Subject: Three-jaw air gripper for round parts

Hello,

We supply handling components to builders of lathe loaders and assembly machines. We need an air-driven gripper with three parallel jaws that centres round parts, gripping them from outside or inside. We expect to take 3,000 a year. Our buying price must stay below €190, or customers will keep their present units.

Each jaw must travel 10 mm. At 0.5 MPa we need 118 N per jaw closing and 130 N opening, 30 mm in front of the finger face. Parts weigh up to 1.7 kg and are lifted with the jaws pointing down, at 60 cycles a minute. Like cycles must repeat within 0.01 mm. The air is 0.1 to 0.6 MPa and the place is dry, at -10 to 60 °C. Our valves hold the pressure during a stop.

Without fingers, the gripper may weigh 650 g and stand 72 mm from mounting face to finger face. With the jaws open it must stay inside a 110 mm circle.

It must fit our adapter plates:
- a 42 h7 spigot, 1.5 to 1.8 mm high
- three M5 screws from behind on a 53 mm circle, in line with the jaws, or three from the front, midway between them
- two opposite 4 mm dowels on the same circle, one 22.5° from a front screw

Fingers sit on pads 8 mm wide, with two M4 screws 12 mm apart and a 3 mm key midway. Air fittings are M5. Our magnetic position switches need grooves 7 mm deep, 5 mm wide at the mouth and 6.4 mm inside.

Customers change seals themselves, at a bench with hand tools.

We understand that you have machining, grinding, sheet-metal and welding shops, and regular suppliers for castings, forgings, mouldings, extrusions, heat treatment and coatings.

Regards,
Purchasing, handling components

---

**1. What the grip asks for**

The rated grip is 118 N per jaw closing and 130 N opening, at 0.5 MPa. At 0.6 MPa the rated opening grip rises to 130 × 6/5 = 156 N. Well greased, at a friction of 0.12, I estimate 155 × 6/5 = 186 N, and I size the structure for that. A 1.7 kg part weighs 17 N. Three jaws with a friction of 0.15 hold 3 × 118 × 0.15 = 53 N, about three times the weight.

The harder load is tipping, because the fingers grip 30 mm beyond their seat. The valves hold the air during a stop, so I need no spring or lock. Gripping from inside means that air must drive both ways.

**2. One piston for three jaws**

A small cylinder for each jaw would be simple, but nothing would keep the jaws in step, and the gripper would not centre. One central piston must move all three.

Bell cranks could turn its motion outward. A 12 mm arm would swing 25° each way for 10 mm of travel (sin⁻¹ 5/12), and would add three pivots and small pins that carry the whole force. I choose a wedge cam: each of its three arms carries a sloping T-rib, which runs in a T-slot in its jaw. The rib pushes the jaw out and pulls it in, with no extra pieces.

**3. Wedge angle and bore**

The wedge leans 36° from the centreline.

- Piston stroke is 14.1 mm, which gives 14.1 × tan 36° = 10.24 mm. The hook's play takes 0.10, leaving 10.1 mm.
- At 30° the stroke would be 17.7 mm. Cylinder and cam chamber would each grow by 3.6 mm, taking the height from 68.5 to 75.7 mm, over the limit.
- At 40° opening air would give only 250 N a jaw before friction. At a friction of 0.15 I estimate that 124 N would reach the finger, 6 N short.
- At 50° the closing force before friction falls to 160 N a jaw, so 74% would have to reach the finger. That is too much to ask of greased slides.

The bore is 40 mm and the rod 12 mm. At 0.5 MPa closing air gives 0.5 × π/4 × (40² − 12²) = 572 N, or 572 / 3 / tan 36° = 262 N a jaw before friction. The rating needs 45% of that. Opening gives 628 N, or 288 N a jaw, and also needs 45%. A 32 mm bore would give 159 N closing and need 74%. A 50 mm bore would break into the M5 threads, whose inner edges lie at radius 24.

**4. Carrying the tipping fingers**

Bought ball guides would run more freely, but three sets in each gripper work against the €190 price. The jaws slide directly in hard-anodised slots in the body.

Each jaw is a cross: a foot, wings that carry tipping, and a neck that guides sideways. At 0.6 MPa the finger load alone tips the jaw with 186 N × 41.5 mm = 7.7 N·m about the wings' middle. About 25 mm of wing underside stays guided with the jaw open, so the mean pressure is roughly 5 MPa. Three lobes carry the slots out to radius 41, while the barrel behind is only 62 mm across.

At a friction of 0.15 the wedge passes 628 / 3 / tan 44.5° = 213 N on to each opening jaw. With the jaws closed it pushes 10 mm below the wings' middle, and its lift of 209 N acts 7.5 mm inside it. The wings bear about 24 mm apart, so their friction takes 0.15 × 2 × (135 × 41.5 + 213 × 10 - 209 × 7.5) / 24 = 77 N, leaving about 135 N at the finger, before the seals' drag.

After coating, the wings have 0.05 mm of play and the neck 0.02 mm. Jaws are picked to suit their slots.

**5. The hooks**

At 0.6 MPa, without friction, closing air loads a hook's lips with 686 / 3 / sin 36° = 389 N. Opening air presses 754 / 3 / sin 36° = 428 N on the rib's full back. Jaws and cam are C45, induction hardened and ground where they slide. The rib and the jaw's lips are each 2.5 mm thick, with 0.08 mm of play.

I estimate 175 MPa at the lips' roots and 210 MPa at the cam's web. If one jaw takes all the force, these triple to 525 and 630 MPa, while quenched and tempered C45 yields at about 430 MPa. Before release the hooks need thicker sections or a stronger steel, unless a sum shows that their hardened zones carry this. Both estimates need a load test.

**6. Packing the length**

From the mounting face forward come the spigot recess, retaining ring, cap, cylinder, a 6 mm dividing wall, cam chamber and end plate.

- The cap's seat is also the 42 mm centring recess, so one bore does both jobs.
- A blind M3 thread in the middle of the cap's rear face serves to pull it out, and the cap fits at any angle. The hole is 4.5 mm deep and would break through its 3.6 mm, so it lies in a boss 1.6 mm high, inside the retaining ring. That leaves a solid floor of 0.7 mm, and 0.35 mm of air to the highest spigot. The cap is flat inside and clears the piston bolt by 0.4 mm at least.
- The rod seal sits in a 5 mm high boss on the wall. The piston is hollowed 4 mm to nest over it.
- The cam's rear face on the wall stops closing. The piston's hollow on the boss stops opening.
- The cam's front face ends 1.1 mm below the end plate. That sets the wings high enough to hold 4.3 mm of the ribs' height with the jaws open.

**7. An extruded body**

The body is 6061-T6. Steel would weigh nearly three times as much and would screen the magnet from the switches. A casting could give the lobes, but brings a risk of pores in a pressure wall. An extrusion gives the lobes and four full-length switch grooves in the bar.

The body's thinnest pressure wall, between cap seat and front screw holes, is 2.7 mm. Its hoop stress is 0.6 × 21 / 2.7 = 4.7 MPa.

**8. Air and sensing**

Both M5 ports lie 40° apart, so the hoses leave on one side. Each feeds its chamber through a 1 mm drilling. The piston's 39 mm skirt leaves 0.5 mm all round, so air gets past it at both ends of travel. A rubber magnet band on the piston works the switches. The gripper itself has no wires.

**9. Making**

- Body: sawn from extrusion, turned, milled, drilled, hard anodised.
- Jaws: C45 flat bar, milled, T-slot broached, hardened, ground, phosphated.
- Cam with rod: C45, turned, arms and ribs milled, hardened, ground; rod hard chromed, head phosphated.
- Piston and cap: 6061-T6, turned, the cap also drilled and tapped, hard anodised.
- Piston bolt: 420 stainless, turned, socket broached, hardened.
- End plate: 1 mm 304 sheet, laser cut, countersunk in a jig.
- Bought: piston seal, rod seal, two O-rings, magnet band, 42 mm retaining ring, three M3 screws.

**10. Assembly and service**

1. Grease bore, slots, seals and hooks. Fold the rod seal in from the rear.
2. Slide in the jaws and leave them 12.7 mm from closed, within 0.6 mm.
3. Lower the cam from the front. Its ribs land on the jaws' lips 17.5 mm above the stop; pushed home, it draws the jaws in.
4. Fit the end plate; tighten its screws to 0.6 N·m with thread locker.
5. Put magnet and seal on the piston and push it in from the rear.
6. Fit the piston bolt with its O-ring, at 5.1 N·m with thread locker. The jaws keep the cam from turning.
7. Fit cap, O-ring and retaining ring. Test leakage, stroke and force.

For new seals, first vent both air lines: the valves hold their pressure, which would throw the cap out after the ring. Take the gripper off its plate, remove the ring and pull the cap out by an M3 screw, turned into the thread in its rear face. Without this thread only air at the rear port would move it, and could shoot it at the fitter. Undo the piston bolt from the rear, then take off the end plate and lift the cam out from the front. That frees the rod seal, and a bar through the rod's hole pushes the piston out at the rear.

**11. Check against the brief**

| Target | Verdict |
|---|---|
| 10 mm per jaw | Met at nominal sizes: 10.1 mm; coats and machining may take only about 0.2 mm off the piston's stroke |
| 118 N closing | To be tested: I estimate 143 N at a friction of 0.12, 129 N at 0.15 |
| 130 N opening | To be tested: I estimate 155 N at 0.12, but only 135 N at 0.15, which leaves 4% in hand. Seal drag of about 23 N on the piston would use that up; the wedge must then lean less, and the height limit leaves 3.5 mm, enough for about 1.7 mm more stroke, since cylinder and cam chamber both grow |
| 1.7 kg | To be tested with the grip: 53 N of hold at 0.5 MPa against 17 N; missed below about 0.16 MPa, where the part drops. The manual must allow no lift until the machine has a pressure switch in each air line that bars lifting below 0.35 MPa; there 53 × 0.35 / 0.5 = 37 N holds twice the weight. Whether this limit suits the buyer is still to be asked |
| 60 cycles a minute | To be tested: at 60 mm/s two strokes take 0.47 s |
| Repeat within 0.01 mm | To be tested: the rod's play is 0.045 mm, so like cycles must take it up the same way; if they don't, the rod needs a closer fit |
| 0.1 to 0.6 MPa | Wall stress is low; free movement at 0.1 MPa to be tested |
| -10 to 60 °C | To be tested; cold takes about 0.004 mm of the rod's 0.045 mm play and 0.003 mm of the jaw necks' 0.02 mm |
| 650 g | Met: the pieces add up to about 620 g |
| 72 mm high | Met: 68.5 mm |
| 110 mm circle, open | Met: 97 mm over the jaws' corners |
| Plate, finger, fitting and switch interfaces | Met by the sizes: 42 mm recess, 2 mm deep to the ring; M5 and dowels on 53 mm, one dowel 22.5° from a front screw; 8 mm pads, M4 at 12 mm, 3 mm key midway; M5 ports; grooves 7 mm deep, 5 and 6.4 mm wide |
| Seals changed at a bench | Met: an M3 screw pulls the cap out, so hand tools are enough; for the piston and rod seals the cam must come out too |
| €190 at 3,000 a year | Not costed, which must be done before release; plain slides, extruded bar and the shared cap seat serve it |

Weak spots:

- The hooks may yield if one jaw takes all the force (section 5).
- The cam floats within the rod's fit. Parts that start off centre on opposite sides may end about 0.06 mm apart, although like cycles repeat better.
- The jaw slots have no wipers, so the gripper suits dry, clean work. The buyer must tell us whether chips reach it at the lathes; if so, it needs wipers.
- Grip depends on grease, most of all when opening. An endurance test has to set the greasing interval.

design.py (build123d, millimetres) builds the pieces and their assembly, and ends with product, the parts list, where each made piece names the folder of its shop programs. Its other words: bodies: what moves as one, the first standing still; joins: how the copies of a body hold; joints: a tree, each at 0 in the pose drawn; flexible: thin and springy; stops: copies that meet at the end of a range; couples: gears, screws, belts and cables; order: each copy with the way it comes from, and how far; show: about six seconds of the product at work; stands: false if it is held, hung or bolted down; mounted: what a wall, door or bench holds; part_of: the larger machine; yearly: how many are made in a year; spec: the ratings, loads, sizes and flows of such a product; aside: pushed off its place meanwhile; drives: what moves each axis; tools: tool points with their payload.

FILE: design.py
"""Long-stroke three-jaw air gripper, 40 mm bore. Mounting face on z = 0, jaws up and closed."""
from math import cos, isclose, pi, radians, sin, tan

from build123d import *


# Body, outside
BODY_H = 65.5
BARREL_D, BARREL_H = 62, 40.5
HEAD_D = 62.6
LOBE_D, LOBE_W, LOBE_BLEND, LOBE_CORNER = 82, 30, 5, 1
LOBE_BEVEL_W, LOBE_BEVEL = 3, 30
LOBE_BEVEL_H = LOBE_BEVEL_W * tan(radians(LOBE_BEVEL))
JAWS = 3
JAW_ANGLES = [360 / JAWS * k for k in range(JAWS)]
BETWEEN = 180 / JAWS  # from a jaw to the next mounting hole and plate screw
EDGE = 0.3  # edge break
LEAD_IN = 0.5
SEAL_TAPER, SEAL_LEAD_L = tan(radians(20)), 1  # lead-ins that a seal passes
SEAL_LEAD = SEAL_LEAD_L * SEAL_TAPER

# Coats, in microns. Every size is before its coat; half of the anodising grows outward, so it closes a hole by its thickness.
ANODISE_UM, CHROME_UM, PHOSPHATE_UM = 25, 10, 4

SWITCH_ANGLES = [40, 80, 160, 200]
SWITCH_FLOOR_R, SWITCH_LIP_R = 24, 28
SWITCH_W, SWITCH_MOUTH, SWITCH_CORNER = 6.4, 5, 0.3

# Mounting: M5 cap screws (ISO 4762) from the front or the rear, 4 m6 dowels (ISO 2338), a 42 h7 spigot 1.5 to 1.8 high
MOUNT_R = 26.5
MOUNT_HOLE_D, MOUNT_POCKET_D, MOUNT_POCKET_DEPTH = 5.5, 9.5, 11
MOUNT_THREAD_DEPTH, MOUNT_DRILL_DEPTH = 10, 12.5
DOWEL_D, SPIGOT_D = 4, 42
DOWEL_HOLE_D = DOWEL_D + 0.04  # hole and slot; 4 H9 when anodised, a slip fit
DOWEL_DEPTH, DOWEL_ANGLE, DOWEL_SLOT_L = 4, 277.5, 6
DOWEL_DRILL_D, DOWEL_DRILL_DEPTH = 3.8, 4.6  # room ahead of the reamer

# Threads: major diameter, pitch, tap drill, countersink
M3 = (3, 0.5, 2.5, 4.8)
M4 = (4, 0.7, 3.3, 5)
M5 = (5, 0.8, 4.2, 5.6)
DRILL_POINT = 140

# Air ports for M5 x 0.8 fittings with a face gasket: angle and height
OPEN_PORT, CLOSE_PORT = (320, 9), (280, 33)
PORT_FACE_D, PORT_FACE_R = 10.5, 30
PORT_THREAD_DEPTH, PORT_DRILL_DEPTH, ORIFICE_D = 4.5, 6, 1

# Cylinder
BORE_D, BORE_END = 40, 35.5
SEAT_D, SEAT_END = SPIGOT_D + 0.05, 7.5  # the cap's seat; its mouth is the centring recess, 42 H9 when anodised
SEAT_TAPER, SEAT_LEAD_L = tan(radians(30)), 0.6  # lead-ins for the cap's O-ring, at the mouth and behind the ring groove
SEAT_LEAD = SEAT_LEAD_L * SEAT_TAPER
RING_GROOVE_D, RING_GROOVE_W, RING_Z = 44.5, 1.85, 2  # for a DIN 472 ring of 42
BOSS_D, BOSS_TOP = 24, 30.5
ROD_HOLE_D, ROD_ENTRY_D = 12, 13
GLAND_D, GLAND_Z, GLAND_W = 16, 32, 3.5  # groove for a 12 x 16 lip seal
WALL_TOP = 41.5
CHAMBER_D, CHAMBER_REACH = 20, 24

# Cross-shaped guideways
FLOOR_Z, WING_Z0, WING_Z1 = 44.5, 53.5, 60.5
FOOT_W, WING_W, NECK_W = 10, 18, 8
WING_PLAY, NECK_PLAY = 0.08, 0.05  # coated 0.05 and 0.02; the jaws are picked to suit their guideways
FOOT_PLAY = 0.16  # so that the neck alone guides sideways
CLEAR = 0.2  # between faces that don't guide

# End plate
PLATE_D, RECESS_D = 37.2, 37.6
PLATE_T, PLATE_CLEAR = 1, 0.4  # thickness, and room for the jaws
PLATE_Z = BODY_H - PLATE_T
SCREW_R, SCREW_HOLE_D, SCREW_SINK_D = 13.5, 4.9, 6.3
SCREW_L, SCREW_HEAD_D, SCREW_HEAD_H = 6, 5.6, 1.65  # DIN 965 M3
SCREW_THREAD_DEPTH, SCREW_DRILL_DEPTH = 6, 7.5

# Jaw
JAW_TOP = 68.5
PAD_R, PAD_L = 16.5, 21
FINGER_HOLE_END, FINGER_HOLE_PITCH = 4.5, 12  # two M4 threads for the user's finger
FINGER_THREAD_DEPTH, FINGER_DRILL_DEPTH = 8, 10
KEY_W, KEY_DEPTH = 3 + 0.02, 2  # locates the finger; 3 H9 when phosphated
RELIEF_W, RELIEF_DEPTH = 0.6, 0.4  # grinding reliefs
TIP_R, WING_MITRE, STEP_ROOT = 3, 4, 0.5
NOSE_L, NOSE_W, NOSE_CORNER = 3, 11.5, 2  # the neck starts behind the T-slot, so that the hook lies in the solid wings
NOSE_DROP = 0.6  # the nose's top, under the wings' and their reliefs
JAW_LEAD = 0.4  # lead-in on neck, wings and foot
JAW_L = PAD_R + PAD_L - TIP_R
PAD_X = PAD_R - TIP_R
JAW_H, STEP_H = JAW_TOP - FLOOR_Z, PLATE_Z - PLATE_CLEAR - FLOOR_Z
FOOT_HALF, WING_HALF, NECK_HALF = (FOOT_W - FOOT_PLAY) / 2, WING_W / 2 - CLEAR, (NECK_W - NECK_PLAY) / 2
WING_UNDER, WING_OVER = WING_Z0 + WING_PLAY / 2 - FLOOR_Z, WING_Z1 - WING_PLAY / 2 - FLOOR_Z
FINGER_HOLES = [PAD_X + FINGER_HOLE_END, PAD_X + FINGER_HOLE_END + FINGER_HOLE_PITCH]

# Wedge: a T-rib on each arm of the cam runs in a T-slot of its jaw
WEDGE = 36  # degrees from the centreline
STROKE = 14.1  # gives each jaw 10 after the hooks' lost motion
RATIO = tan(radians(WEDGE))
JAW_STROKE = STROKE * RATIO
RIB_R = 14  # the rib's back, at the cam's front face
RIB_T, LIP_T, HOOK_PLAY = 2.5, 2.5, 0.08  # both sides of the rib and of the slot are ground
TEE_W, TEE_MOUTH, TEE_CORNER = 6, 2.6, 0.5
ARM_PLAY, RIB_LEAD_L = 0.3, 3
WEB_CORNER, WEB_ROOT = 0.2, 0.5  # radii under the rib and at the hub
ARM_W, WEB_W = TEE_W - ARM_PLAY, TEE_MOUTH - 2 * CLEAR
RIB_ROOT = RIB_T + LIP_T + 2 * CLEAR

# Cam
CAM_D, CAM_T, HUB_D, HUB_BLEND = 37, 7.8, 18, 3
ROD_PLAY = 0.09  # 0.045 between the chrome and the anodising, the mean play of H8/f8
ROD_D, ROD_LEAD = ROD_HOLE_D - ROD_PLAY, LEAD_IN * SEAL_TAPER
ROD_RELIEF_D, ROD_RELIEF_W = 11.4, 1.5
ROD_THREAD_DEPTH, ROD_DRILL_DEPTH = 7.5, 9.5

# Piston, from its rear face
LAND_PLAY = 0.12  # 0.07 when anodised; with the rod's fit it keeps the cam on the centreline
PISTON_T, LAND_D, SKIRT_D = 12, BORE_D - LAND_PLAY, 39
CROWN_D, CROWN_H = 30, 0.5
SEAL_GROOVE_D, SEAL_GROOVE_Z, SEAL_GROOVE_W = 32, 1.5, 3.2
MAGNET_BORE, MAGNET_Z, MAGNET_GROOVE_W = 28, 5.8, 5.2
MAGNET_T, MAGNET_SPLIT = 5, 0.5
HOLLOW_D, HOLLOW_Z, ROD_SEAT_DEPTH = 25, 8, 1.5
BOLT_SEAT_D, BOLT_SEAT_Z, BOLT_HOLE_D = 9, 4.5, 5.5
PISTON_Z = BOSS_TOP - STROKE - HOLLOW_Z
ROD_L = WALL_TOP - (PISTON_Z + HOLLOW_Z - ROD_SEAT_DEPTH)

# Piston bolt, from the face that bears
BOLT_HEAD_D, BOLT_HEAD_H, BOLT_L = 8.8, 5, 8
BOLT_GROOVE_D, BOLT_GROOVE_Z = 6.6, 1.5
BOLT_PLAIN = 1.2  # the thread runs out this far under the head
SOCKET_AF, SOCKET_DEPTH, SOCKET_DRILL_DEPTH = 4, 2.5, 2.8  # for a 4 mm key (ISO 2936)

# Cap, O-rings, retaining ring
CAP_D, CAP_T, CAP_GROOVE_D = 41.9, 3.6, 39.6
CAP_BOSS_D, CAP_BOSS_H = 10, 1.6  # inside the retaining ring, and clear of a spigot 1.8 high
CAP_THREAD_DEPTH, CAP_DRILL_DEPTH = 3, 4  # an M3 thread to pull the cap by
CORD, CORD_GROOVE_W = 1.5, 2
CAP_RING_BORE, BOLT_RING_BORE = 39, 6.5
RING_T = 1.75
CAP_Z = RING_Z + RING_T

BASE = (Align.CENTER, Align.CENTER, Align.MIN)
OUTWARD = (Align.MIN, Align.CENTER)


def polar(r, angle):
    return r * cos(radians(angle)), r * sin(radians(angle))


def half_section(outline):
    """The sketch of a closed outline of (radius, z), to revolve about the z axis."""
    with BuildSketch(Plane.XZ) as section:
        with BuildLine():
            Polyline(outline, close=True)
        make_face()
    return section.sketch


def point(d):
    """Length of a drill's point."""
    return d / 2 / tan(radians(DRILL_POINT / 2))


def tapped_hole(thread, depth, drilled):
    """A blind, countersunk tapped hole, from z = 0 down."""
    d, _, core, sink = thread
    section = half_section([(0, 0), (sink / 2, 0), (d / 2, (d - sink) / 2), (d / 2, -depth),
                            (core / 2, -depth), (core / 2, -drilled), (0, -drilled - point(core))])
    with BuildPart() as hole:
        revolve(section, Axis.Z)
    return hole.part


def head_section():
    """The head's outline: a circle with three lobes."""
    with BuildSketch() as section:
        with PolarLocations(0, JAWS):
            Rectangle(LOBE_D, LOBE_W, align=OUTWARD)
        Circle(LOBE_D / 2, mode=Mode.INTERSECT)
        fillet([v for v in section.vertices() if Vector(v).length > HEAD_D / 2], LOBE_CORNER)
        Circle(HEAD_D / 2)
        fillet([v for v in section.vertices() if abs(Vector(v).length - HEAD_D / 2) < 0.01], LOBE_BLEND)
    return section.sketch


def extrusion_section():
    """Section of the extruded bar that the body is cut from: the head with its switch grooves."""
    head = head_section()
    with BuildSketch() as section:
        add(head)
        with Locations([Rot(0, 0, angle) * Pos(SWITCH_FLOOR_R, 0) for angle in SWITCH_ANGLES]):
            Rectangle(SWITCH_LIP_R - SWITCH_FLOOR_R, SWITCH_W, align=OUTWARD, mode=Mode.SUBTRACT)
            Rectangle(HEAD_D / 2 - SWITCH_FLOOR_R + 1, SWITCH_MOUTH, align=OUTWARD, mode=Mode.SUBTRACT)
        fillet([v for v in section.vertices() if Vector(v).length < BARREL_D / 2], SWITCH_CORNER)
    return section.sketch


def inside_section():
    """The turned inside of the body, from the rear face to the front one."""
    seat, bore, hole, recess = SEAT_D / 2, BORE_D / 2, ROD_HOLE_D / 2, RECESS_D / 2
    groove, groove_end = RING_GROOVE_D / 2, RING_Z + RING_GROOVE_W
    return half_section([
        (0, 0), (seat + SEAT_LEAD, 0), (seat, SEAT_LEAD_L),
        (seat, RING_Z), (groove, RING_Z), (groove, groove_end), (seat + SEAT_LEAD, groove_end), (seat, groove_end + SEAT_LEAD_L),
        (seat, SEAT_END), (bore + SEAL_LEAD, SEAT_END), (bore, SEAT_END + SEAL_LEAD_L),
        (bore, BORE_END), (BOSS_D / 2, BORE_END), (BOSS_D / 2, BOSS_TOP + LEAD_IN), (BOSS_D / 2 - LEAD_IN, BOSS_TOP), (ROD_ENTRY_D / 2, BOSS_TOP),
        (ROD_ENTRY_D / 2, GLAND_Z), (GLAND_D / 2, GLAND_Z), (GLAND_D / 2, GLAND_Z + GLAND_W), (hole, GLAND_Z + GLAND_W),
        (hole, WALL_TOP - LEAD_IN), (hole + LEAD_IN, WALL_TOP), (CHAMBER_D / 2, WALL_TOP),
        (CHAMBER_D / 2, PLATE_Z), (recess, PLATE_Z), (recess, BODY_H - EDGE), (recess + EDGE, BODY_H), (0, BODY_H),
    ])


def port_plane(angle, z):
    """The spot face of an air port."""
    return Plane((*polar(PORT_FACE_R, angle), z), x_dir=(0, 0, 1), z_dir=(*polar(1, angle), 0))


def make_body():
    barrel, lobe = BARREL_D / 2, LOBE_D / 2
    outside = half_section([(0, 0), (barrel - LEAD_IN, 0), (barrel, LEAD_IN), (barrel, BARREL_H), (lobe + LOBE_BEVEL_W, BARREL_H),
                            (lobe + LOBE_BEVEL_W, BODY_H - 2 * LOBE_BEVEL_H), (lobe - LOBE_BEVEL_W, BODY_H), (0, BODY_H)])
    head, section, inside = head_section(), extrusion_section(), inside_section()
    screw_hole = tapped_hole(M3, SCREW_THREAD_DEPTH, SCREW_DRILL_DEPTH)
    mount_thread = tapped_hole(M5, MOUNT_THREAD_DEPTH, MOUNT_DRILL_DEPTH)
    port_thread = tapped_hole(M5, PORT_THREAD_DEPTH, PORT_DRILL_DEPTH)
    with BuildPart() as body:
        extrude(head, BODY_H)
        # Counterbores that are open to the outside, and the chamfer round the front face
        with BuildSketch(Plane.XY.offset(BODY_H)):
            with PolarLocations(MOUNT_R + MOUNT_POCKET_D / 2, JAWS, BETWEEN):
                SlotCenterToCenter(MOUNT_POCKET_D, MOUNT_POCKET_D)
        extrude(amount=-MOUNT_POCKET_DEPTH, mode=Mode.SUBTRACT)
        chamfer(body.edges().group_by(Axis.Z)[-1], EDGE)
        # Switch grooves; barrel and lobe bevels; cylinder, rod hole, cam chamber and plate recess
        extrude(section, BODY_H, mode=Mode.INTERSECT)
        revolve(outside, Axis.Z, mode=Mode.INTERSECT)
        revolve(inside, Axis.Z, mode=Mode.SUBTRACT)
        # Guideways
        for width, z0, z1 in ((FOOT_W, FLOOR_Z, WING_Z0), (WING_W, WING_Z0, WING_Z1), (NECK_W, WING_Z1, BODY_H)):
            with BuildSketch(Plane.XY.offset(z0)):
                with PolarLocations(0, JAWS):
                    Rectangle(LOBE_D, width, align=OUTWARD)
            extrude(amount=z1 - z0, mode=Mode.SUBTRACT)
        # Pockets for the cam's arms
        with BuildSketch(Plane.XY.offset(WALL_TOP)):
            with PolarLocations(CHAMBER_REACH / 2, JAWS):
                SlotOverall(CHAMBER_REACH, NECK_W)
        extrude(amount=FLOOR_Z - WALL_TOP, mode=Mode.SUBTRACT)
        # Mounting holes, chamfered at both ends
        with PolarLocations(MOUNT_R, JAWS, BETWEEN):
            Hole(MOUNT_HOLE_D / 2)
        chamfer(body.edges().filter_by(GeomType.CIRCLE).filter_by(lambda e: isclose(e.radius, MOUNT_HOLE_D / 2)), EDGE)
        # Threads for the end plate
        with Locations((0, 0, PLATE_Z)), PolarLocations(SCREW_R, JAWS, BETWEEN):
            add(screw_hole, mode=Mode.SUBTRACT)
        # Rear threads, dowel hole and dowel slot
        with PolarLocations(MOUNT_R, JAWS), Locations(Rot(180, 0, 0)):
            add(mount_thread, mode=Mode.SUBTRACT)
        with BuildSketch():
            with PolarLocations(MOUNT_R, 1, DOWEL_ANGLE):
                Circle(DOWEL_HOLE_D / 2)
            with PolarLocations(MOUNT_R, 1, DOWEL_ANGLE - 180):
                SlotOverall(DOWEL_SLOT_L, DOWEL_HOLE_D)
        extrude(amount=DOWEL_DEPTH, mode=Mode.SUBTRACT)
        chamfer(body.edges(Select.LAST).group_by(Axis.Z)[0], EDGE)
        with PolarLocations(MOUNT_R, 1, DOWEL_ANGLE):
            Cylinder(DOWEL_DRILL_D / 2, DOWEL_DRILL_DEPTH, align=BASE, mode=Mode.SUBTRACT)
            with Locations((0, 0, DOWEL_DRILL_DEPTH)):
                Cone(DOWEL_DRILL_D / 2, 0, point(DOWEL_DRILL_D), align=BASE, mode=Mode.SUBTRACT)
        # Air ports
        with Locations(port_plane(*OPEN_PORT), port_plane(*CLOSE_PORT)):
            Cylinder(PORT_FACE_D / 2, barrel - PORT_FACE_R + 1, align=BASE, mode=Mode.SUBTRACT)
            add(port_thread, mode=Mode.SUBTRACT)
            Hole(ORIFICE_D / 2, PORT_FACE_R - BORE_D / 2 + 1)
    return body.part


def wedge_plane(x, z):
    """Square to the slope, through the point (x, z) of the rib's back: x runs across, y into the cam, z up the slope."""
    return Plane((x, 0, z), x_dir=(0, 1, 0), z_dir=(-sin(radians(WEDGE)), 0, cos(radians(WEDGE))))


JAW_WEDGE = wedge_plane(RIB_R - TIP_R, WALL_TOP + CAM_T - FLOOR_Z)
CAM_WEDGE = wedge_plane(RIB_R, CAM_T)


def jaw_section():
    """The jaw's cross, seen along its travel."""
    with BuildSketch() as section:
        for half, z0, z1 in ((FOOT_HALF, CLEAR, WING_OVER), (WING_HALF, WING_UNDER, WING_OVER), (NECK_HALF, WING_UNDER, JAW_H)):
            with Locations((0, (z0 + z1) / 2)):
                Rectangle(2 * half, z1 - z0)
    return section.sketch


def relief_corners():
    """The inside corners of the jaw's cross: y, z, and the direction that points out of each."""
    return [(NECK_HALF, WING_OVER, 45), (-NECK_HALF, WING_OVER, 135), (-FOOT_HALF, WING_UNDER, 225), (FOOT_HALF, WING_UNDER, 315)]


def tee_section():
    """The T-slot, in the wedge's plane; its mouth runs out through the jaw's slope."""
    with BuildSketch() as section:
        with Locations((0, RIB_T / 2)):
            RectangleRounded(TEE_W, RIB_T + HOOK_PLAY, TEE_CORNER)
            Rectangle(TEE_MOUTH, RIB_T + LIP_T, align=(Align.CENTER, Align.MIN))
    return section.sketch


def nose_pocket():
    """What is cut from the top of the jaw's inner end."""
    with BuildPart() as pocket:
        with BuildSketch(Plane.XY.offset(WING_OVER - NOSE_DROP)):
            RectangleRounded(2 * NOSE_L, NOSE_W, NOSE_CORNER)
        extrude(amount=JAW_H)
        fillet(pocket.edges().group_by(Axis.Z)[0], STEP_ROOT)
    return pocket.part


def make_jaw():
    """Origin: the inner tip, on the guideway's floor; x points outward."""
    section, tee, pocket = jaw_section(), tee_section(), nose_pocket()
    thread = tapped_hole(M4, FINGER_THREAD_DEPTH, FINGER_DRILL_DEPTH)
    with BuildPart() as jaw:
        with BuildSketch(Plane.YZ):
            add(section)
        extrude(amount=JAW_L)
        # Mitres between the wings of neighbouring jaws, with a lead-in along their tops
        chamfer(jaw.edges().filter_by(Axis.Z).group_by(Axis.X)[0].filter_by(lambda e: abs(e.center().Y) > FOOT_W / 2), WING_MITRE)
        chamfer(jaw.edges(Select.LAST).group_by(Axis.Z)[-1].filter_by(lambda e: isclose(e.center().X, WING_MITRE / 2)), JAW_LEAD)
        # The inner end passes under the end plate
        with BuildSketch(Plane.XY.offset(JAW_H)):
            Rectangle(PAD_X, WING_W, align=OUTWARD)
        extrude(amount=STEP_H - JAW_H, mode=Mode.SUBTRACT)
        fillet(jaw.edges().filter_by(Axis.Y).filter_by_position(Axis.X, PAD_X - EDGE, PAD_X + EDGE).sort_by(Axis.Z)[0], STEP_ROOT)
        # The nose, where the cam's rib comes down on to the lips, and the neck's lead-ins
        add(pocket, mode=Mode.SUBTRACT)
        with BuildSketch(Plane.XY.offset(WING_OVER)):
            with Locations([(NOSE_L, side * NECK_HALF) for side in (1, -1)]):
                RegularPolygon(JAW_LEAD, 4)
        extrude(amount=JAW_H, mode=Mode.SUBTRACT)
        # Finger pad
        with BuildSketch(Plane.XY.offset(JAW_H)):
            with Locations((PAD_X + PAD_L / 2, 0)):
                Rectangle(KEY_W, WING_W)
        extrude(amount=-KEY_DEPTH, mode=Mode.SUBTRACT)
        chamfer(jaw.edges().group_by(Axis.Z)[-1], EDGE)
        with Locations([(x, 0, JAW_H) for x in FINGER_HOLES]):
            add(thread, mode=Mode.SUBTRACT)
        # Sloping face with its T-slot; the slope is also the lead-in of the wings' undersides
        with BuildSketch(JAW_WEDGE):
            with Locations((0, RIB_T + HOOK_PLAY / 2 + LIP_T)):
                Rectangle(2 * WING_W, JAW_L, align=(Align.CENTER, Align.MIN))
            add(tee)
        extrude(amount=JAW_L, both=True, mode=Mode.SUBTRACT)
        chamfer(jaw.edges().filter_by(Axis((0, 0, 0), JAW_WEDGE.z_dir)).filter_by(lambda e: isclose(abs(e.center().Y), FOOT_HALF)), JAW_LEAD)
        # Grinding reliefs
        with BuildSketch(Plane.YZ):
            with Locations([Location((y, z), angle) for y, z, angle in relief_corners()]):
                Rectangle(2 * RELIEF_DEPTH, RELIEF_W)
        extrude(amount=JAW_L, mode=Mode.SUBTRACT)
    return jaw.part


def cam_section():
    """The cam's head, seen from the front."""
    with BuildSketch() as section:
        with PolarLocations(0, JAWS):
            Rectangle(CAM_D, ARM_W, align=OUTWARD)
        Circle(HUB_D / 2)
        fillet([v for v in section.vertices() if Vector(v).length < HUB_D], HUB_BLEND)
    return section.sketch


def rib_waste():
    """What is cut from an arm to leave its T-rib, in the wedge's plane. The rib's edges clear the T-slot's corners."""
    with BuildSketch() as rib:
        Rectangle(ARM_W, RIB_T, align=(Align.CENTER, Align.MIN))
        chamfer(rib.vertices(), EDGE)
        Rectangle(WEB_W, RIB_ROOT, align=(Align.CENTER, Align.MIN))
        fillet(rib.vertices().filter_by(lambda v: isclose(v.Y, RIB_T) and abs(v.X) < TEE_MOUTH / 2), WEB_CORNER)
    with BuildSketch() as waste:
        with Locations((0, RIB_ROOT)):
            Rectangle(HUB_D + WEB_W, RIB_ROOT + CAM_T, align=(Align.CENTER, Align.MAX))
        add(rib.sketch, mode=Mode.SUBTRACT)
        fillet(waste.vertices().group_by(Axis.Y)[-1].filter_by(lambda v: abs(v.X) < TEE_MOUTH / 2), WEB_ROOT)
    return waste.sketch


def make_cam():
    """Origin: the head's rear face; the rod points down."""
    rod, rim = ROD_D / 2, CAM_D / 2
    blank = half_section([(0, -ROD_L), (rod - ROD_LEAD, -ROD_L), (rod, LEAD_IN - ROD_L), (rod, -ROD_RELIEF_W), (ROD_RELIEF_D / 2, -ROD_RELIEF_W),
                          (ROD_RELIEF_D / 2, 0), (rim - LEAD_IN, 0), (rim, LEAD_IN), (rim, CAM_T), (0, CAM_T)])
    section, waste, thread = cam_section(), rib_waste(), tapped_hole(M5, ROD_THREAD_DEPTH, ROD_DRILL_DEPTH)
    with BuildPart() as cam:
        revolve(blank, Axis.Z)
        extrude(section, ROD_L, both=True, mode=Mode.INTERSECT)
        for angle in JAW_ANGLES:
            # Each arm's back slopes, and a groove in each flank leaves a T-rib
            with BuildSketch(Plane(Rot(0, 0, angle) * CAM_WEDGE.location)):
                add(waste)
            extrude(amount=2 * CAM_T, both=True, mode=Mode.SUBTRACT)
            # Lead-ins on the flanks of the rib's lower end
            with BuildSketch(Plane(Rot(0, 0, angle) * Plane.YZ.offset(rim).location)):
                with GridLocations(ARM_W, 0, 2, 1):
                    RegularPolygon(LEAD_IN, 4)
            extrude(amount=-RIB_LEAD_L, mode=Mode.SUBTRACT)
        with Locations(Pos(0, 0, -ROD_L) * Rot(180, 0, 0)):
            add(thread, mode=Mode.SUBTRACT)
    return cam.part


def make_piston():
    """Origin: the rear face."""
    skirt, land, hollow = SKIRT_D / 2, LAND_D / 2, HOLLOW_D / 2
    rod, bolt, seat = ROD_HOLE_D / 2, BOLT_SEAT_D / 2, HOLLOW_Z - ROD_SEAT_DEPTH
    outside = half_section([(0, 0), (CROWN_D / 2, 0), (CROWN_D / 2 + CROWN_H, CROWN_H), (skirt, CROWN_H), (skirt, SEAL_GROOVE_Z), (land, SEAL_GROOVE_Z),
                            (land, MAGNET_Z), (skirt, MAGNET_Z), (skirt, PISTON_T - EDGE), (skirt - EDGE, PISTON_T), (0, PISTON_T)])
    front = half_section([(0, seat), (rod, seat), (rod, HOLLOW_Z - EDGE), (rod + EDGE, HOLLOW_Z), (hollow, HOLLOW_Z),
                          (hollow, PISTON_T - EDGE), (hollow + EDGE, PISTON_T), (0, PISTON_T)])
    rear = half_section([(0, 0), (bolt + SEAL_LEAD, 0), (bolt, SEAL_LEAD_L), (bolt, BOLT_SEAT_Z), (0, BOLT_SEAT_Z)])
    with BuildPart() as piston:
        revolve(outside, Axis.Z)
        # Grooves for the seal and the magnet
        with BuildSketch(Plane.XZ):
            for floor_d, z, width in ((SEAL_GROOVE_D, SEAL_GROOVE_Z, SEAL_GROOVE_W), (MAGNET_BORE, MAGNET_Z, MAGNET_GROOVE_W)):
                with Locations((floor_d / 2, z)):
                    Rectangle(land, width, align=Align.MIN)
        revolve(axis=Axis.Z, mode=Mode.SUBTRACT)
        # The hollow that nests over the boss, with the rod's seat; the bolt's seat and hole
        revolve(front, Axis.Z, mode=Mode.SUBTRACT)
        revolve(rear, Axis.Z, mode=Mode.SUBTRACT)
        Hole(BOLT_HOLE_D / 2)
    return piston.part


def make_piston_bolt():
    """Origin: the face that bears; the shank points down."""
    shank, head = M5[0] / 2, BOLT_HEAD_D / 2
    with BuildPart() as bolt:
        with BuildSketch(Plane.XZ):
            with BuildLine():
                Polyline((0, -BOLT_L), (shank - LEAD_IN, -BOLT_L), (shank, LEAD_IN - BOLT_L), (shank, 0), (head, 0),
                         (head, BOLT_HEAD_H - LEAD_IN), (head - LEAD_IN, BOLT_HEAD_H), (0, BOLT_HEAD_H), close=True)
            make_face()
            with Locations((BOLT_GROOVE_D / 2, BOLT_GROOVE_Z)):
                Rectangle(head, CORD_GROOVE_W, align=Align.MIN, mode=Mode.SUBTRACT)
        revolve(axis=Axis.Z)
        with Locations((0, 0, BOLT_HEAD_H)):
            Hole(SOCKET_AF / 2, SOCKET_DRILL_DEPTH)
        with BuildSketch(Plane.XY.offset(BOLT_HEAD_H)):
            RegularPolygon(SOCKET_AF / 2, 6, major_radius=False)
        extrude(amount=-SOCKET_DEPTH, mode=Mode.SUBTRACT)
    return bolt.part


def make_cap():
    """Origin: the outer face of the rim, which bears on the retaining ring."""
    thread = tapped_hole(M3, CAP_THREAD_DEPTH, CAP_DRILL_DEPTH)
    with BuildPart() as cap:
        Cylinder(CAP_D / 2, CAP_T, align=BASE)
        chamfer(cap.edges().filter_by(GeomType.CIRCLE), EDGE)
        # The boss with its blind thread
        Cylinder(CAP_BOSS_D / 2, CAP_BOSS_H, align=(Align.CENTER, Align.CENTER, Align.MAX))
        chamfer(cap.edges().group_by(Axis.Z)[0], EDGE)
        with Locations(Pos(0, 0, -CAP_BOSS_H) * Rot(180, 0, 0)):
            add(thread, mode=Mode.SUBTRACT)
        with BuildSketch(Plane.XZ):
            with Locations((CAP_GROOVE_D / 2, CAP_T / 2)):
                Rectangle(CORD, CORD_GROOVE_W, align=OUTWARD)
        revolve(axis=Axis.Z, mode=Mode.SUBTRACT)
    return cap.part


def plate_outline(grown=0):
    """The end plate, notched for the pads of the closed jaws."""
    with BuildSketch() as outline:
        Circle(PLATE_D / 2 + grown)
        with PolarLocations(PAD_R - PLATE_CLEAR + grown, JAWS):
            Rectangle(PAD_L, NECK_W + 2 * (PLATE_CLEAR - grown), align=OUTWARD, mode=Mode.SUBTRACT)
        corners = outline.vertices().sort_by_distance((0, 0, 0))
        fillet(corners[:2 * JAWS], EDGE - grown)
        fillet(outline.vertices().filter_by(lambda v: any(v.distance_to(c) < 0.01 for c in corners[2 * JAWS:])), EDGE + grown)
    return outline.sketch


def make_end_plate():
    outline = plate_outline()
    with BuildPart() as plate:
        extrude(outline, PLATE_T)
        with Locations((0, 0, PLATE_T)), PolarLocations(SCREW_R, JAWS, BETWEEN):
            CounterSinkHole(SCREW_HOLE_D / 2, SCREW_SINK_D / 2, counter_sink_angle=90)
    return plate.part


def make_plate_screw():
    """DIN 965 M3, cross recess H1. Origin: the top of the head."""
    shank, head = M3[0] / 2, SCREW_HEAD_D / 2
    recess_d, recess_w, recess_depth = 3.2, 0.7, 1.8
    section = half_section([(0, 0), (head, 0), (head, head - SCREW_SINK_D / 2), (shank, -SCREW_HEAD_H),
                            (shank, EDGE - SCREW_L), (shank - EDGE, -SCREW_L), (0, -SCREW_L)])
    with BuildPart() as screw:
        revolve(section, Axis.Z)
        for plane in (Plane.XZ, Plane.YZ):
            with BuildSketch(plane):
                Polygon((-recess_d / 2, 0), (-recess_w / 2, -recess_depth), (recess_w / 2, -recess_depth), (recess_d / 2, 0), align=None)
            extrude(amount=recess_w / 2, both=True, mode=Mode.SUBTRACT)
        with Locations((0, 0, -recess_depth)):
            Cone(recess_w / 2, recess_d / 3, recess_depth, align=BASE, mode=Mode.SUBTRACT)
    return screw.part


def make_retaining_ring():
    """DIN 472, 42 x 1.75, as it sits in its groove."""
    back, offset, gap, lug_d, lug_r, eye_d = 4.1, 0.9, 36, 5.9, 19.2, 2.5
    lug_angle = gap / 2 + 7
    with BuildPart() as ring:
        with BuildSketch():
            Circle(RING_GROOVE_D / 2)
            with Locations((offset, 0)):
                Circle(RING_GROOVE_D / 2 - back + offset, mode=Mode.SUBTRACT)
            Polygon((0, 0), polar(RING_GROOVE_D, -gap / 2), polar(RING_GROOVE_D, gap / 2), align=None, mode=Mode.SUBTRACT)
            with Locations([polar(lug_r, side * lug_angle) for side in (1, -1)]):
                Circle(lug_d / 2)
                Circle(eye_d / 2, mode=Mode.SUBTRACT)
        extrude(amount=RING_T)
    return ring.part


def make_magnet():
    """A band of magnetic rubber, split so that it opens and snaps into its groove from the side."""
    with BuildPart() as magnet:
        with BuildSketch():
            Circle(SKIRT_D / 2)
            Circle(MAGNET_BORE / 2, mode=Mode.SUBTRACT)
            Rectangle(SKIRT_D, MAGNET_SPLIT, align=OUTWARD, mode=Mode.SUBTRACT)
        extrude(amount=MAGNET_T)
    return magnet.part


def make_piston_seal():
    """Slim double-acting seal, at its free size. Origin: its middle plane."""
    foot_w, foot_h, web_w, squeeze = 2.8, 1, 2, 0.5
    with BuildPart() as seal:
        with BuildSketch(Plane.XZ):
            with Locations((SEAL_GROOVE_D / 2, 0)):
                Rectangle(foot_h, foot_w, align=OUTWARD)
                SlotOverall((BORE_D - SEAL_GROOVE_D) / 2 + squeeze, web_w, align=OUTWARD)
                Rectangle(web_w, web_w, align=OUTWARD)
        revolve(axis=Axis.Z)
    return seal.part


def make_rod_seal():
    """U-cup, at its free size. Origin: its heel; the lips point down, toward the pressure."""
    inner, outer = ROD_HOLE_D / 2, GLAND_D / 2
    height, heel, flare, lip = 3, 1.6, 0.25, 0.7
    section = half_section([(inner, 0), (outer, 0), (outer, -heel), (outer + flare, -height), (outer + flare - lip, -height),
                            ((inner + outer) / 2, -heel), (inner - flare + lip, -height), (inner - flare, -height), (inner, -heel)])
    with BuildPart() as seal:
        revolve(section, Axis.Z)
    return seal.part


def make_o_ring(bore):
    with BuildPart() as ring:
        Torus((bore + CORD) / 2, CORD / 2)
    return ring.part


if __name__ == "__main__":
    jaw, screw = make_jaw(), make_plate_screw()
    assembly = Compound(children=[
        Location((0, 0, 0)) * make_body(),  # Body-1
        *[Rot(0, 0, angle) * Pos(TIP_R, 0, FLOOR_Z) * jaw for angle in JAW_ANGLES],  # Jaw
        Location((0, 0, WALL_TOP)) * make_cam(),  # Cam-1
        Location((0, 0, PLATE_Z)) * make_end_plate(),  # End plate-1
        *[Rot(0, 0, angle + BETWEEN) * Pos(SCREW_R, 0, BODY_H) * screw for angle in JAW_ANGLES],  # Plate screw
        Location((0, 0, GLAND_Z + GLAND_W)) * make_rod_seal(),  # Rod seal-1
        Location((0, 0, PISTON_Z)) * make_piston(),  # Piston-1
        Location((0, 0, PISTON_Z + SEAL_GROOVE_Z + SEAL_GROOVE_W / 2)) * make_piston_seal(),  # Piston seal-1
        Location((0, 0, PISTON_Z + MAGNET_Z)) * make_magnet(),  # Magnet-1
        Location((0, 0, PISTON_Z + BOLT_SEAT_Z), (180, 0, 0)) * make_piston_bolt(),  # Piston bolt-1
        Location((0, 0, PISTON_Z + BOLT_SEAT_Z - BOLT_GROOVE_Z - CORD_GROOVE_W / 2)) * make_o_ring(BOLT_RING_BORE),  # Bolt O-ring-1
        Location((0, 0, CAP_Z)) * make_cap(),  # Cap-1
        Location((0, 0, CAP_Z + CAP_T / 2)) * make_o_ring(CAP_RING_BORE),  # Cap O-ring-1
        Location((0, 0, RING_Z)) * make_retaining_ring(),  # Retaining ring-1
    ])

UP, DOWN = [0, 0, 1], [0, 0, -1]
RADIAL = {k + 1: [*polar(1, angle), 0] for k, angle in enumerate(JAW_ANGLES)}
RATED_BAR, MOST_BAR = 5, 6
PULL = round(RATED_BAR / 10 * pi / 4 * (BORE_D ** 2 - ROD_HOLE_D ** 2))  # N, closing
PUSH = round(MOST_BAR / 10 * pi / 4 * BORE_D ** 2)  # N, opening
GRIP, GRIP_POINT = 118, 30  # N a jaw, closing, at that distance from the finger face
HOOK_OUT = CAM_D / 2 - TIP_R - NOSE_L + CLEAR  # with the jaws this far out, the ribs come down past their necks and land on their lips
HOOK_LIFT = HOOK_OUT / RATIO  # the cam is then this far from its stop
RATED_STROKE = 10  # of each jaw

product = {
    "name": "Long-stroke three-jaw pneumatic gripper, 40 mm bore",
    "yearly": 3000,
    "pieces": {
        "Body": {"folder": "body", "material": "aluminium 6061-T6", "finish": "anodised aluminium"},
        "Jaw": {"folder": "jaw", "material": "steel C45", "finish": "#6b6b75 phosphated steel"},
        "Cam": {"folder": "cam", "material": "steel C45", "finish": "#6b6b75 phosphated steel",
                "threads": [{"male": False, "d": M5[0], "pitch": M5[1], "from": [0, 0, -ROD_L], "to": [0, 0, ROD_THREAD_DEPTH - ROD_L]}]},
        "Piston": {"folder": "piston", "material": "aluminium 6061-T6", "finish": "anodised aluminium"},
        "Piston bolt": {"folder": "piston_bolt", "material": "stainless steel 420", "finish": "stainless steel",
                        "threads": [{"male": True, "d": M5[0], "pitch": M5[1], "from": [0, 0, -BOLT_PLAIN], "to": [0, 0, -BOLT_L]}]},
        "Cap": {"folder": "cap", "material": "aluminium 6061-T6", "finish": "anodised aluminium"},
        "End plate": {"folder": "end_plate", "material": "stainless steel 304", "finish": "stainless steel"},
        "Plate screw": {"bought": "DIN 965 M3x6 countersunk screw, cross recess", "material": "steel", "finish": "zinc steel", "grams": 0.4,
                        "threads": [{"male": True, "d": M3[0], "pitch": M3[1], "from": [0, 0, -SCREW_HEAD_H], "to": [0, 0, -SCREW_L]}]},
        "Retaining ring": {"bought": "DIN 472 internal circlip 42 x 1.75, nickel plated", "material": "spring steel", "finish": "nickel", "grams": 5.4, "flexible": True},
        "Magnet": {"bought": "split rubber magnet band 39 x 28 x 5, ferrite-filled NBR", "material": "rubber NBR", "finish": "#4a3f3a rubber", "grams": 10.5},
        "Piston seal": {"bought": "double-acting pneumatic piston seal 40 x 32, NBR", "material": "rubber NBR", "finish": "black rubber", "grams": 1.3},
        "Rod seal": {"bought": "pneumatic U-cup rod seal 12 x 16 x 3, NBR", "material": "rubber NBR", "finish": "black rubber", "grams": 0.3},
        "Cap O-ring": {"bought": f"ORING {CAP_RING_BORE}x{CORD}", "material": "rubber NBR"},
        "Bolt O-ring": {"bought": f"ORING {BOLT_RING_BORE}x{CORD}", "material": "rubber NBR"},
    },
    "bodies": {
        "body": ["Body-1"],
        "piston": ["Cam-1", "Piston-1", "Piston seal-1", "Magnet-1", "Piston bolt-1", "Bolt O-ring-1"],
        **{f"jaw {k}": [f"Jaw-{k}"] for k in RADIAL},
    },
    "joins": [["Retaining ring-1", "Body-1", "snap"], ["Magnet-1", "Piston-1", "snap"]],
    "joints": [
        {"name": "piston", "type": "slide", "on": "body", "moves": "piston", "at": [0, 0, WALL_TOP], "axis": UP, "range": [0, STROKE]},
        *[{"name": f"jaw {k}", "type": "slide", "on": "body", "moves": f"jaw {k}", "at": [*polar(MOUNT_R, JAW_ANGLES[k - 1]), (WING_Z0 + WING_Z1) / 2],
           "axis": way, "range": [0, JAW_STROKE]} for k, way in RADIAL.items()],
    ],
    "couples": [{"follows": f"jaw {k}", "drive": "piston", "ratio": RATIO, "between": [f"Jaw-{k}", "Cam-1"]} for k in RADIAL],
    "stops": [
        {"joint": "piston", "at": 0, "between": ["Cam-1", "Body-1"]},
        {"joint": "piston", "at": STROKE, "between": ["Piston-1", "Body-1"]},
    ],
    # Supply: air at 0.1 to 0.6 MPa from the machine's 5/2 valve, to the two M5 ports. The gripper has no wires.
    # Nothing holds the jaws without air: the machine's valves keep the pressure in.
    "drives": [{"joint": "piston", "by": ["Body-1", "Piston-1"], "rated": PULL, "peak": PUSH, "speed": 60, "brake": False}],
    "tools": [{"on": "Jaw-1", "at": [PAD_R, 0, JAW_TOP + GRIP_POINT], "payload_kg": 1.7}],
    "order": [
        {"put": ["Body-1"]},
        {"put": ["Rod seal-1"], "from": DOWN, "travel": 40},  # folded to pass the rod hole, then let spring into its groove
        *[{"put": [f"Jaw-{k}"], "from": way, "travel": 40} for k, way in RADIAL.items()],
        # The jaws are left HOOK_OUT from closed (0.6 either way will do), level in their greased guideways. The cam comes straight down, guided by
        # its rod, until its ribs land on their lips; pushed on by HOOK_LIFT to its stop, it draws the jaws in along the ribs.
        # The places aside are those of the landing, seen from the cam: the body lower by HOOK_LIFT, and each jaw that far down its rib's slope.
        {"put": ["Cam-1"], "from": UP, "travel": 40, "aside": {
            "Body-1": [0, 0, -HOOK_LIFT], "Rod seal-1": [0, 0, -HOOK_LIFT],
            **{f"Jaw-{k}": [*polar(HOOK_OUT, JAW_ANGLES[k - 1]), -HOOK_LIFT] for k in RADIAL}}},
        {"put": ["End plate-1"], "from": UP, "travel": 10},
        {"put": [f"Plate screw-{k}" for k in RADIAL], "from": UP, "travel": 12},  # 0.6 N m
        {"group": "piston", "steps": [
            {"put": ["Piston-1"]},
            {"put": ["Magnet-1"], "from": [-1, 0, 0], "travel": 42},
            {"put": ["Piston seal-1"], "from": DOWN, "travel": 10},
        ]},
        {"put": ["@piston"], "from": DOWN, "travel": 25},
        {"group": "bolt", "steps": [{"put": ["Piston bolt-1"]}, {"put": ["Bolt O-ring-1"], "from": DOWN, "travel": 6}]},
        {"put": ["@bolt"], "from": DOWN, "travel": 25},  # 5.1 N m; the jaws keep the cam from turning
        {"group": "cap", "steps": [{"put": ["Cap-1"]}, {"put": ["Cap O-ring-1"], "from": UP, "travel": 5}]},
        {"put": ["@cap"], "from": DOWN, "travel": 12},
        {"put": ["Retaining ring-1"], "from": DOWN, "travel": 8},
    ],
    "show": [
        {"move": {"piston": STROKE}, "seconds": 1.2},
        {"move": {"piston": 0}, "seconds": 1.2},
        {"move": {"piston": STROKE}, "seconds": 0.6},
        {"move": {"piston": STROKE / 3}, "seconds": 1.2},
        {"move": {"piston": STROKE}, "seconds": 0.8},
        {"move": {"piston": 0}, "seconds": 1},
    ],
    "stands": False,
    "mounted": ["Body-1"],
    "part_of": "robot arm or handling unit",
    "spec": {
        "size": [None, None, JAW_TOP],
        "grams": 620,
        "mates": [["Body-1", f"PCD {2 * MOUNT_R:g}"], ["Body-1", "M5"], ["Jaw-1", "M4"]],
        # Each jaw has a third of the piston's pull
        "work": [{"drive": "piston", "by": "fluid", "out": f"jaw {k}", "travel": RATED_STROKE, "newtons": GRIP, "rated": PULL / JAWS} for k in RADIAL],
        "loads": [{"in": "Body-1", "bar": MOST_BAR},
                  *[{"on": f"Jaw-{k}", "newtons": round(GRIP * MOST_BAR / RATED_BAR), "way": way, "at": [*polar(PAD_R, JAW_ANGLES[k - 1]), JAW_TOP + GRIP_POINT]} for k, way in RADIAL.items()]],
        "flows": [
            {"of": "air", "bar": MOST_BAR, "in": [*polar(PORT_FACE_R - 3, OPEN_PORT[0]), OPEN_PORT[1]], "out": [*polar((CROWN_D + SKIRT_D) / 4, OPEN_PORT[0]), (SEAT_END + PISTON_Z + CROWN_H) / 2], "bore": ORIFICE_D},
            {"of": "air", "bar": MOST_BAR, "in": [*polar(PORT_FACE_R - 3, CLOSE_PORT[0]), CLOSE_PORT[1]], "out": [(BORE_D + BOSS_D) / 4, 0, CLOSE_PORT[1]], "bore": ORIFICE_D},
        ],
    },
}
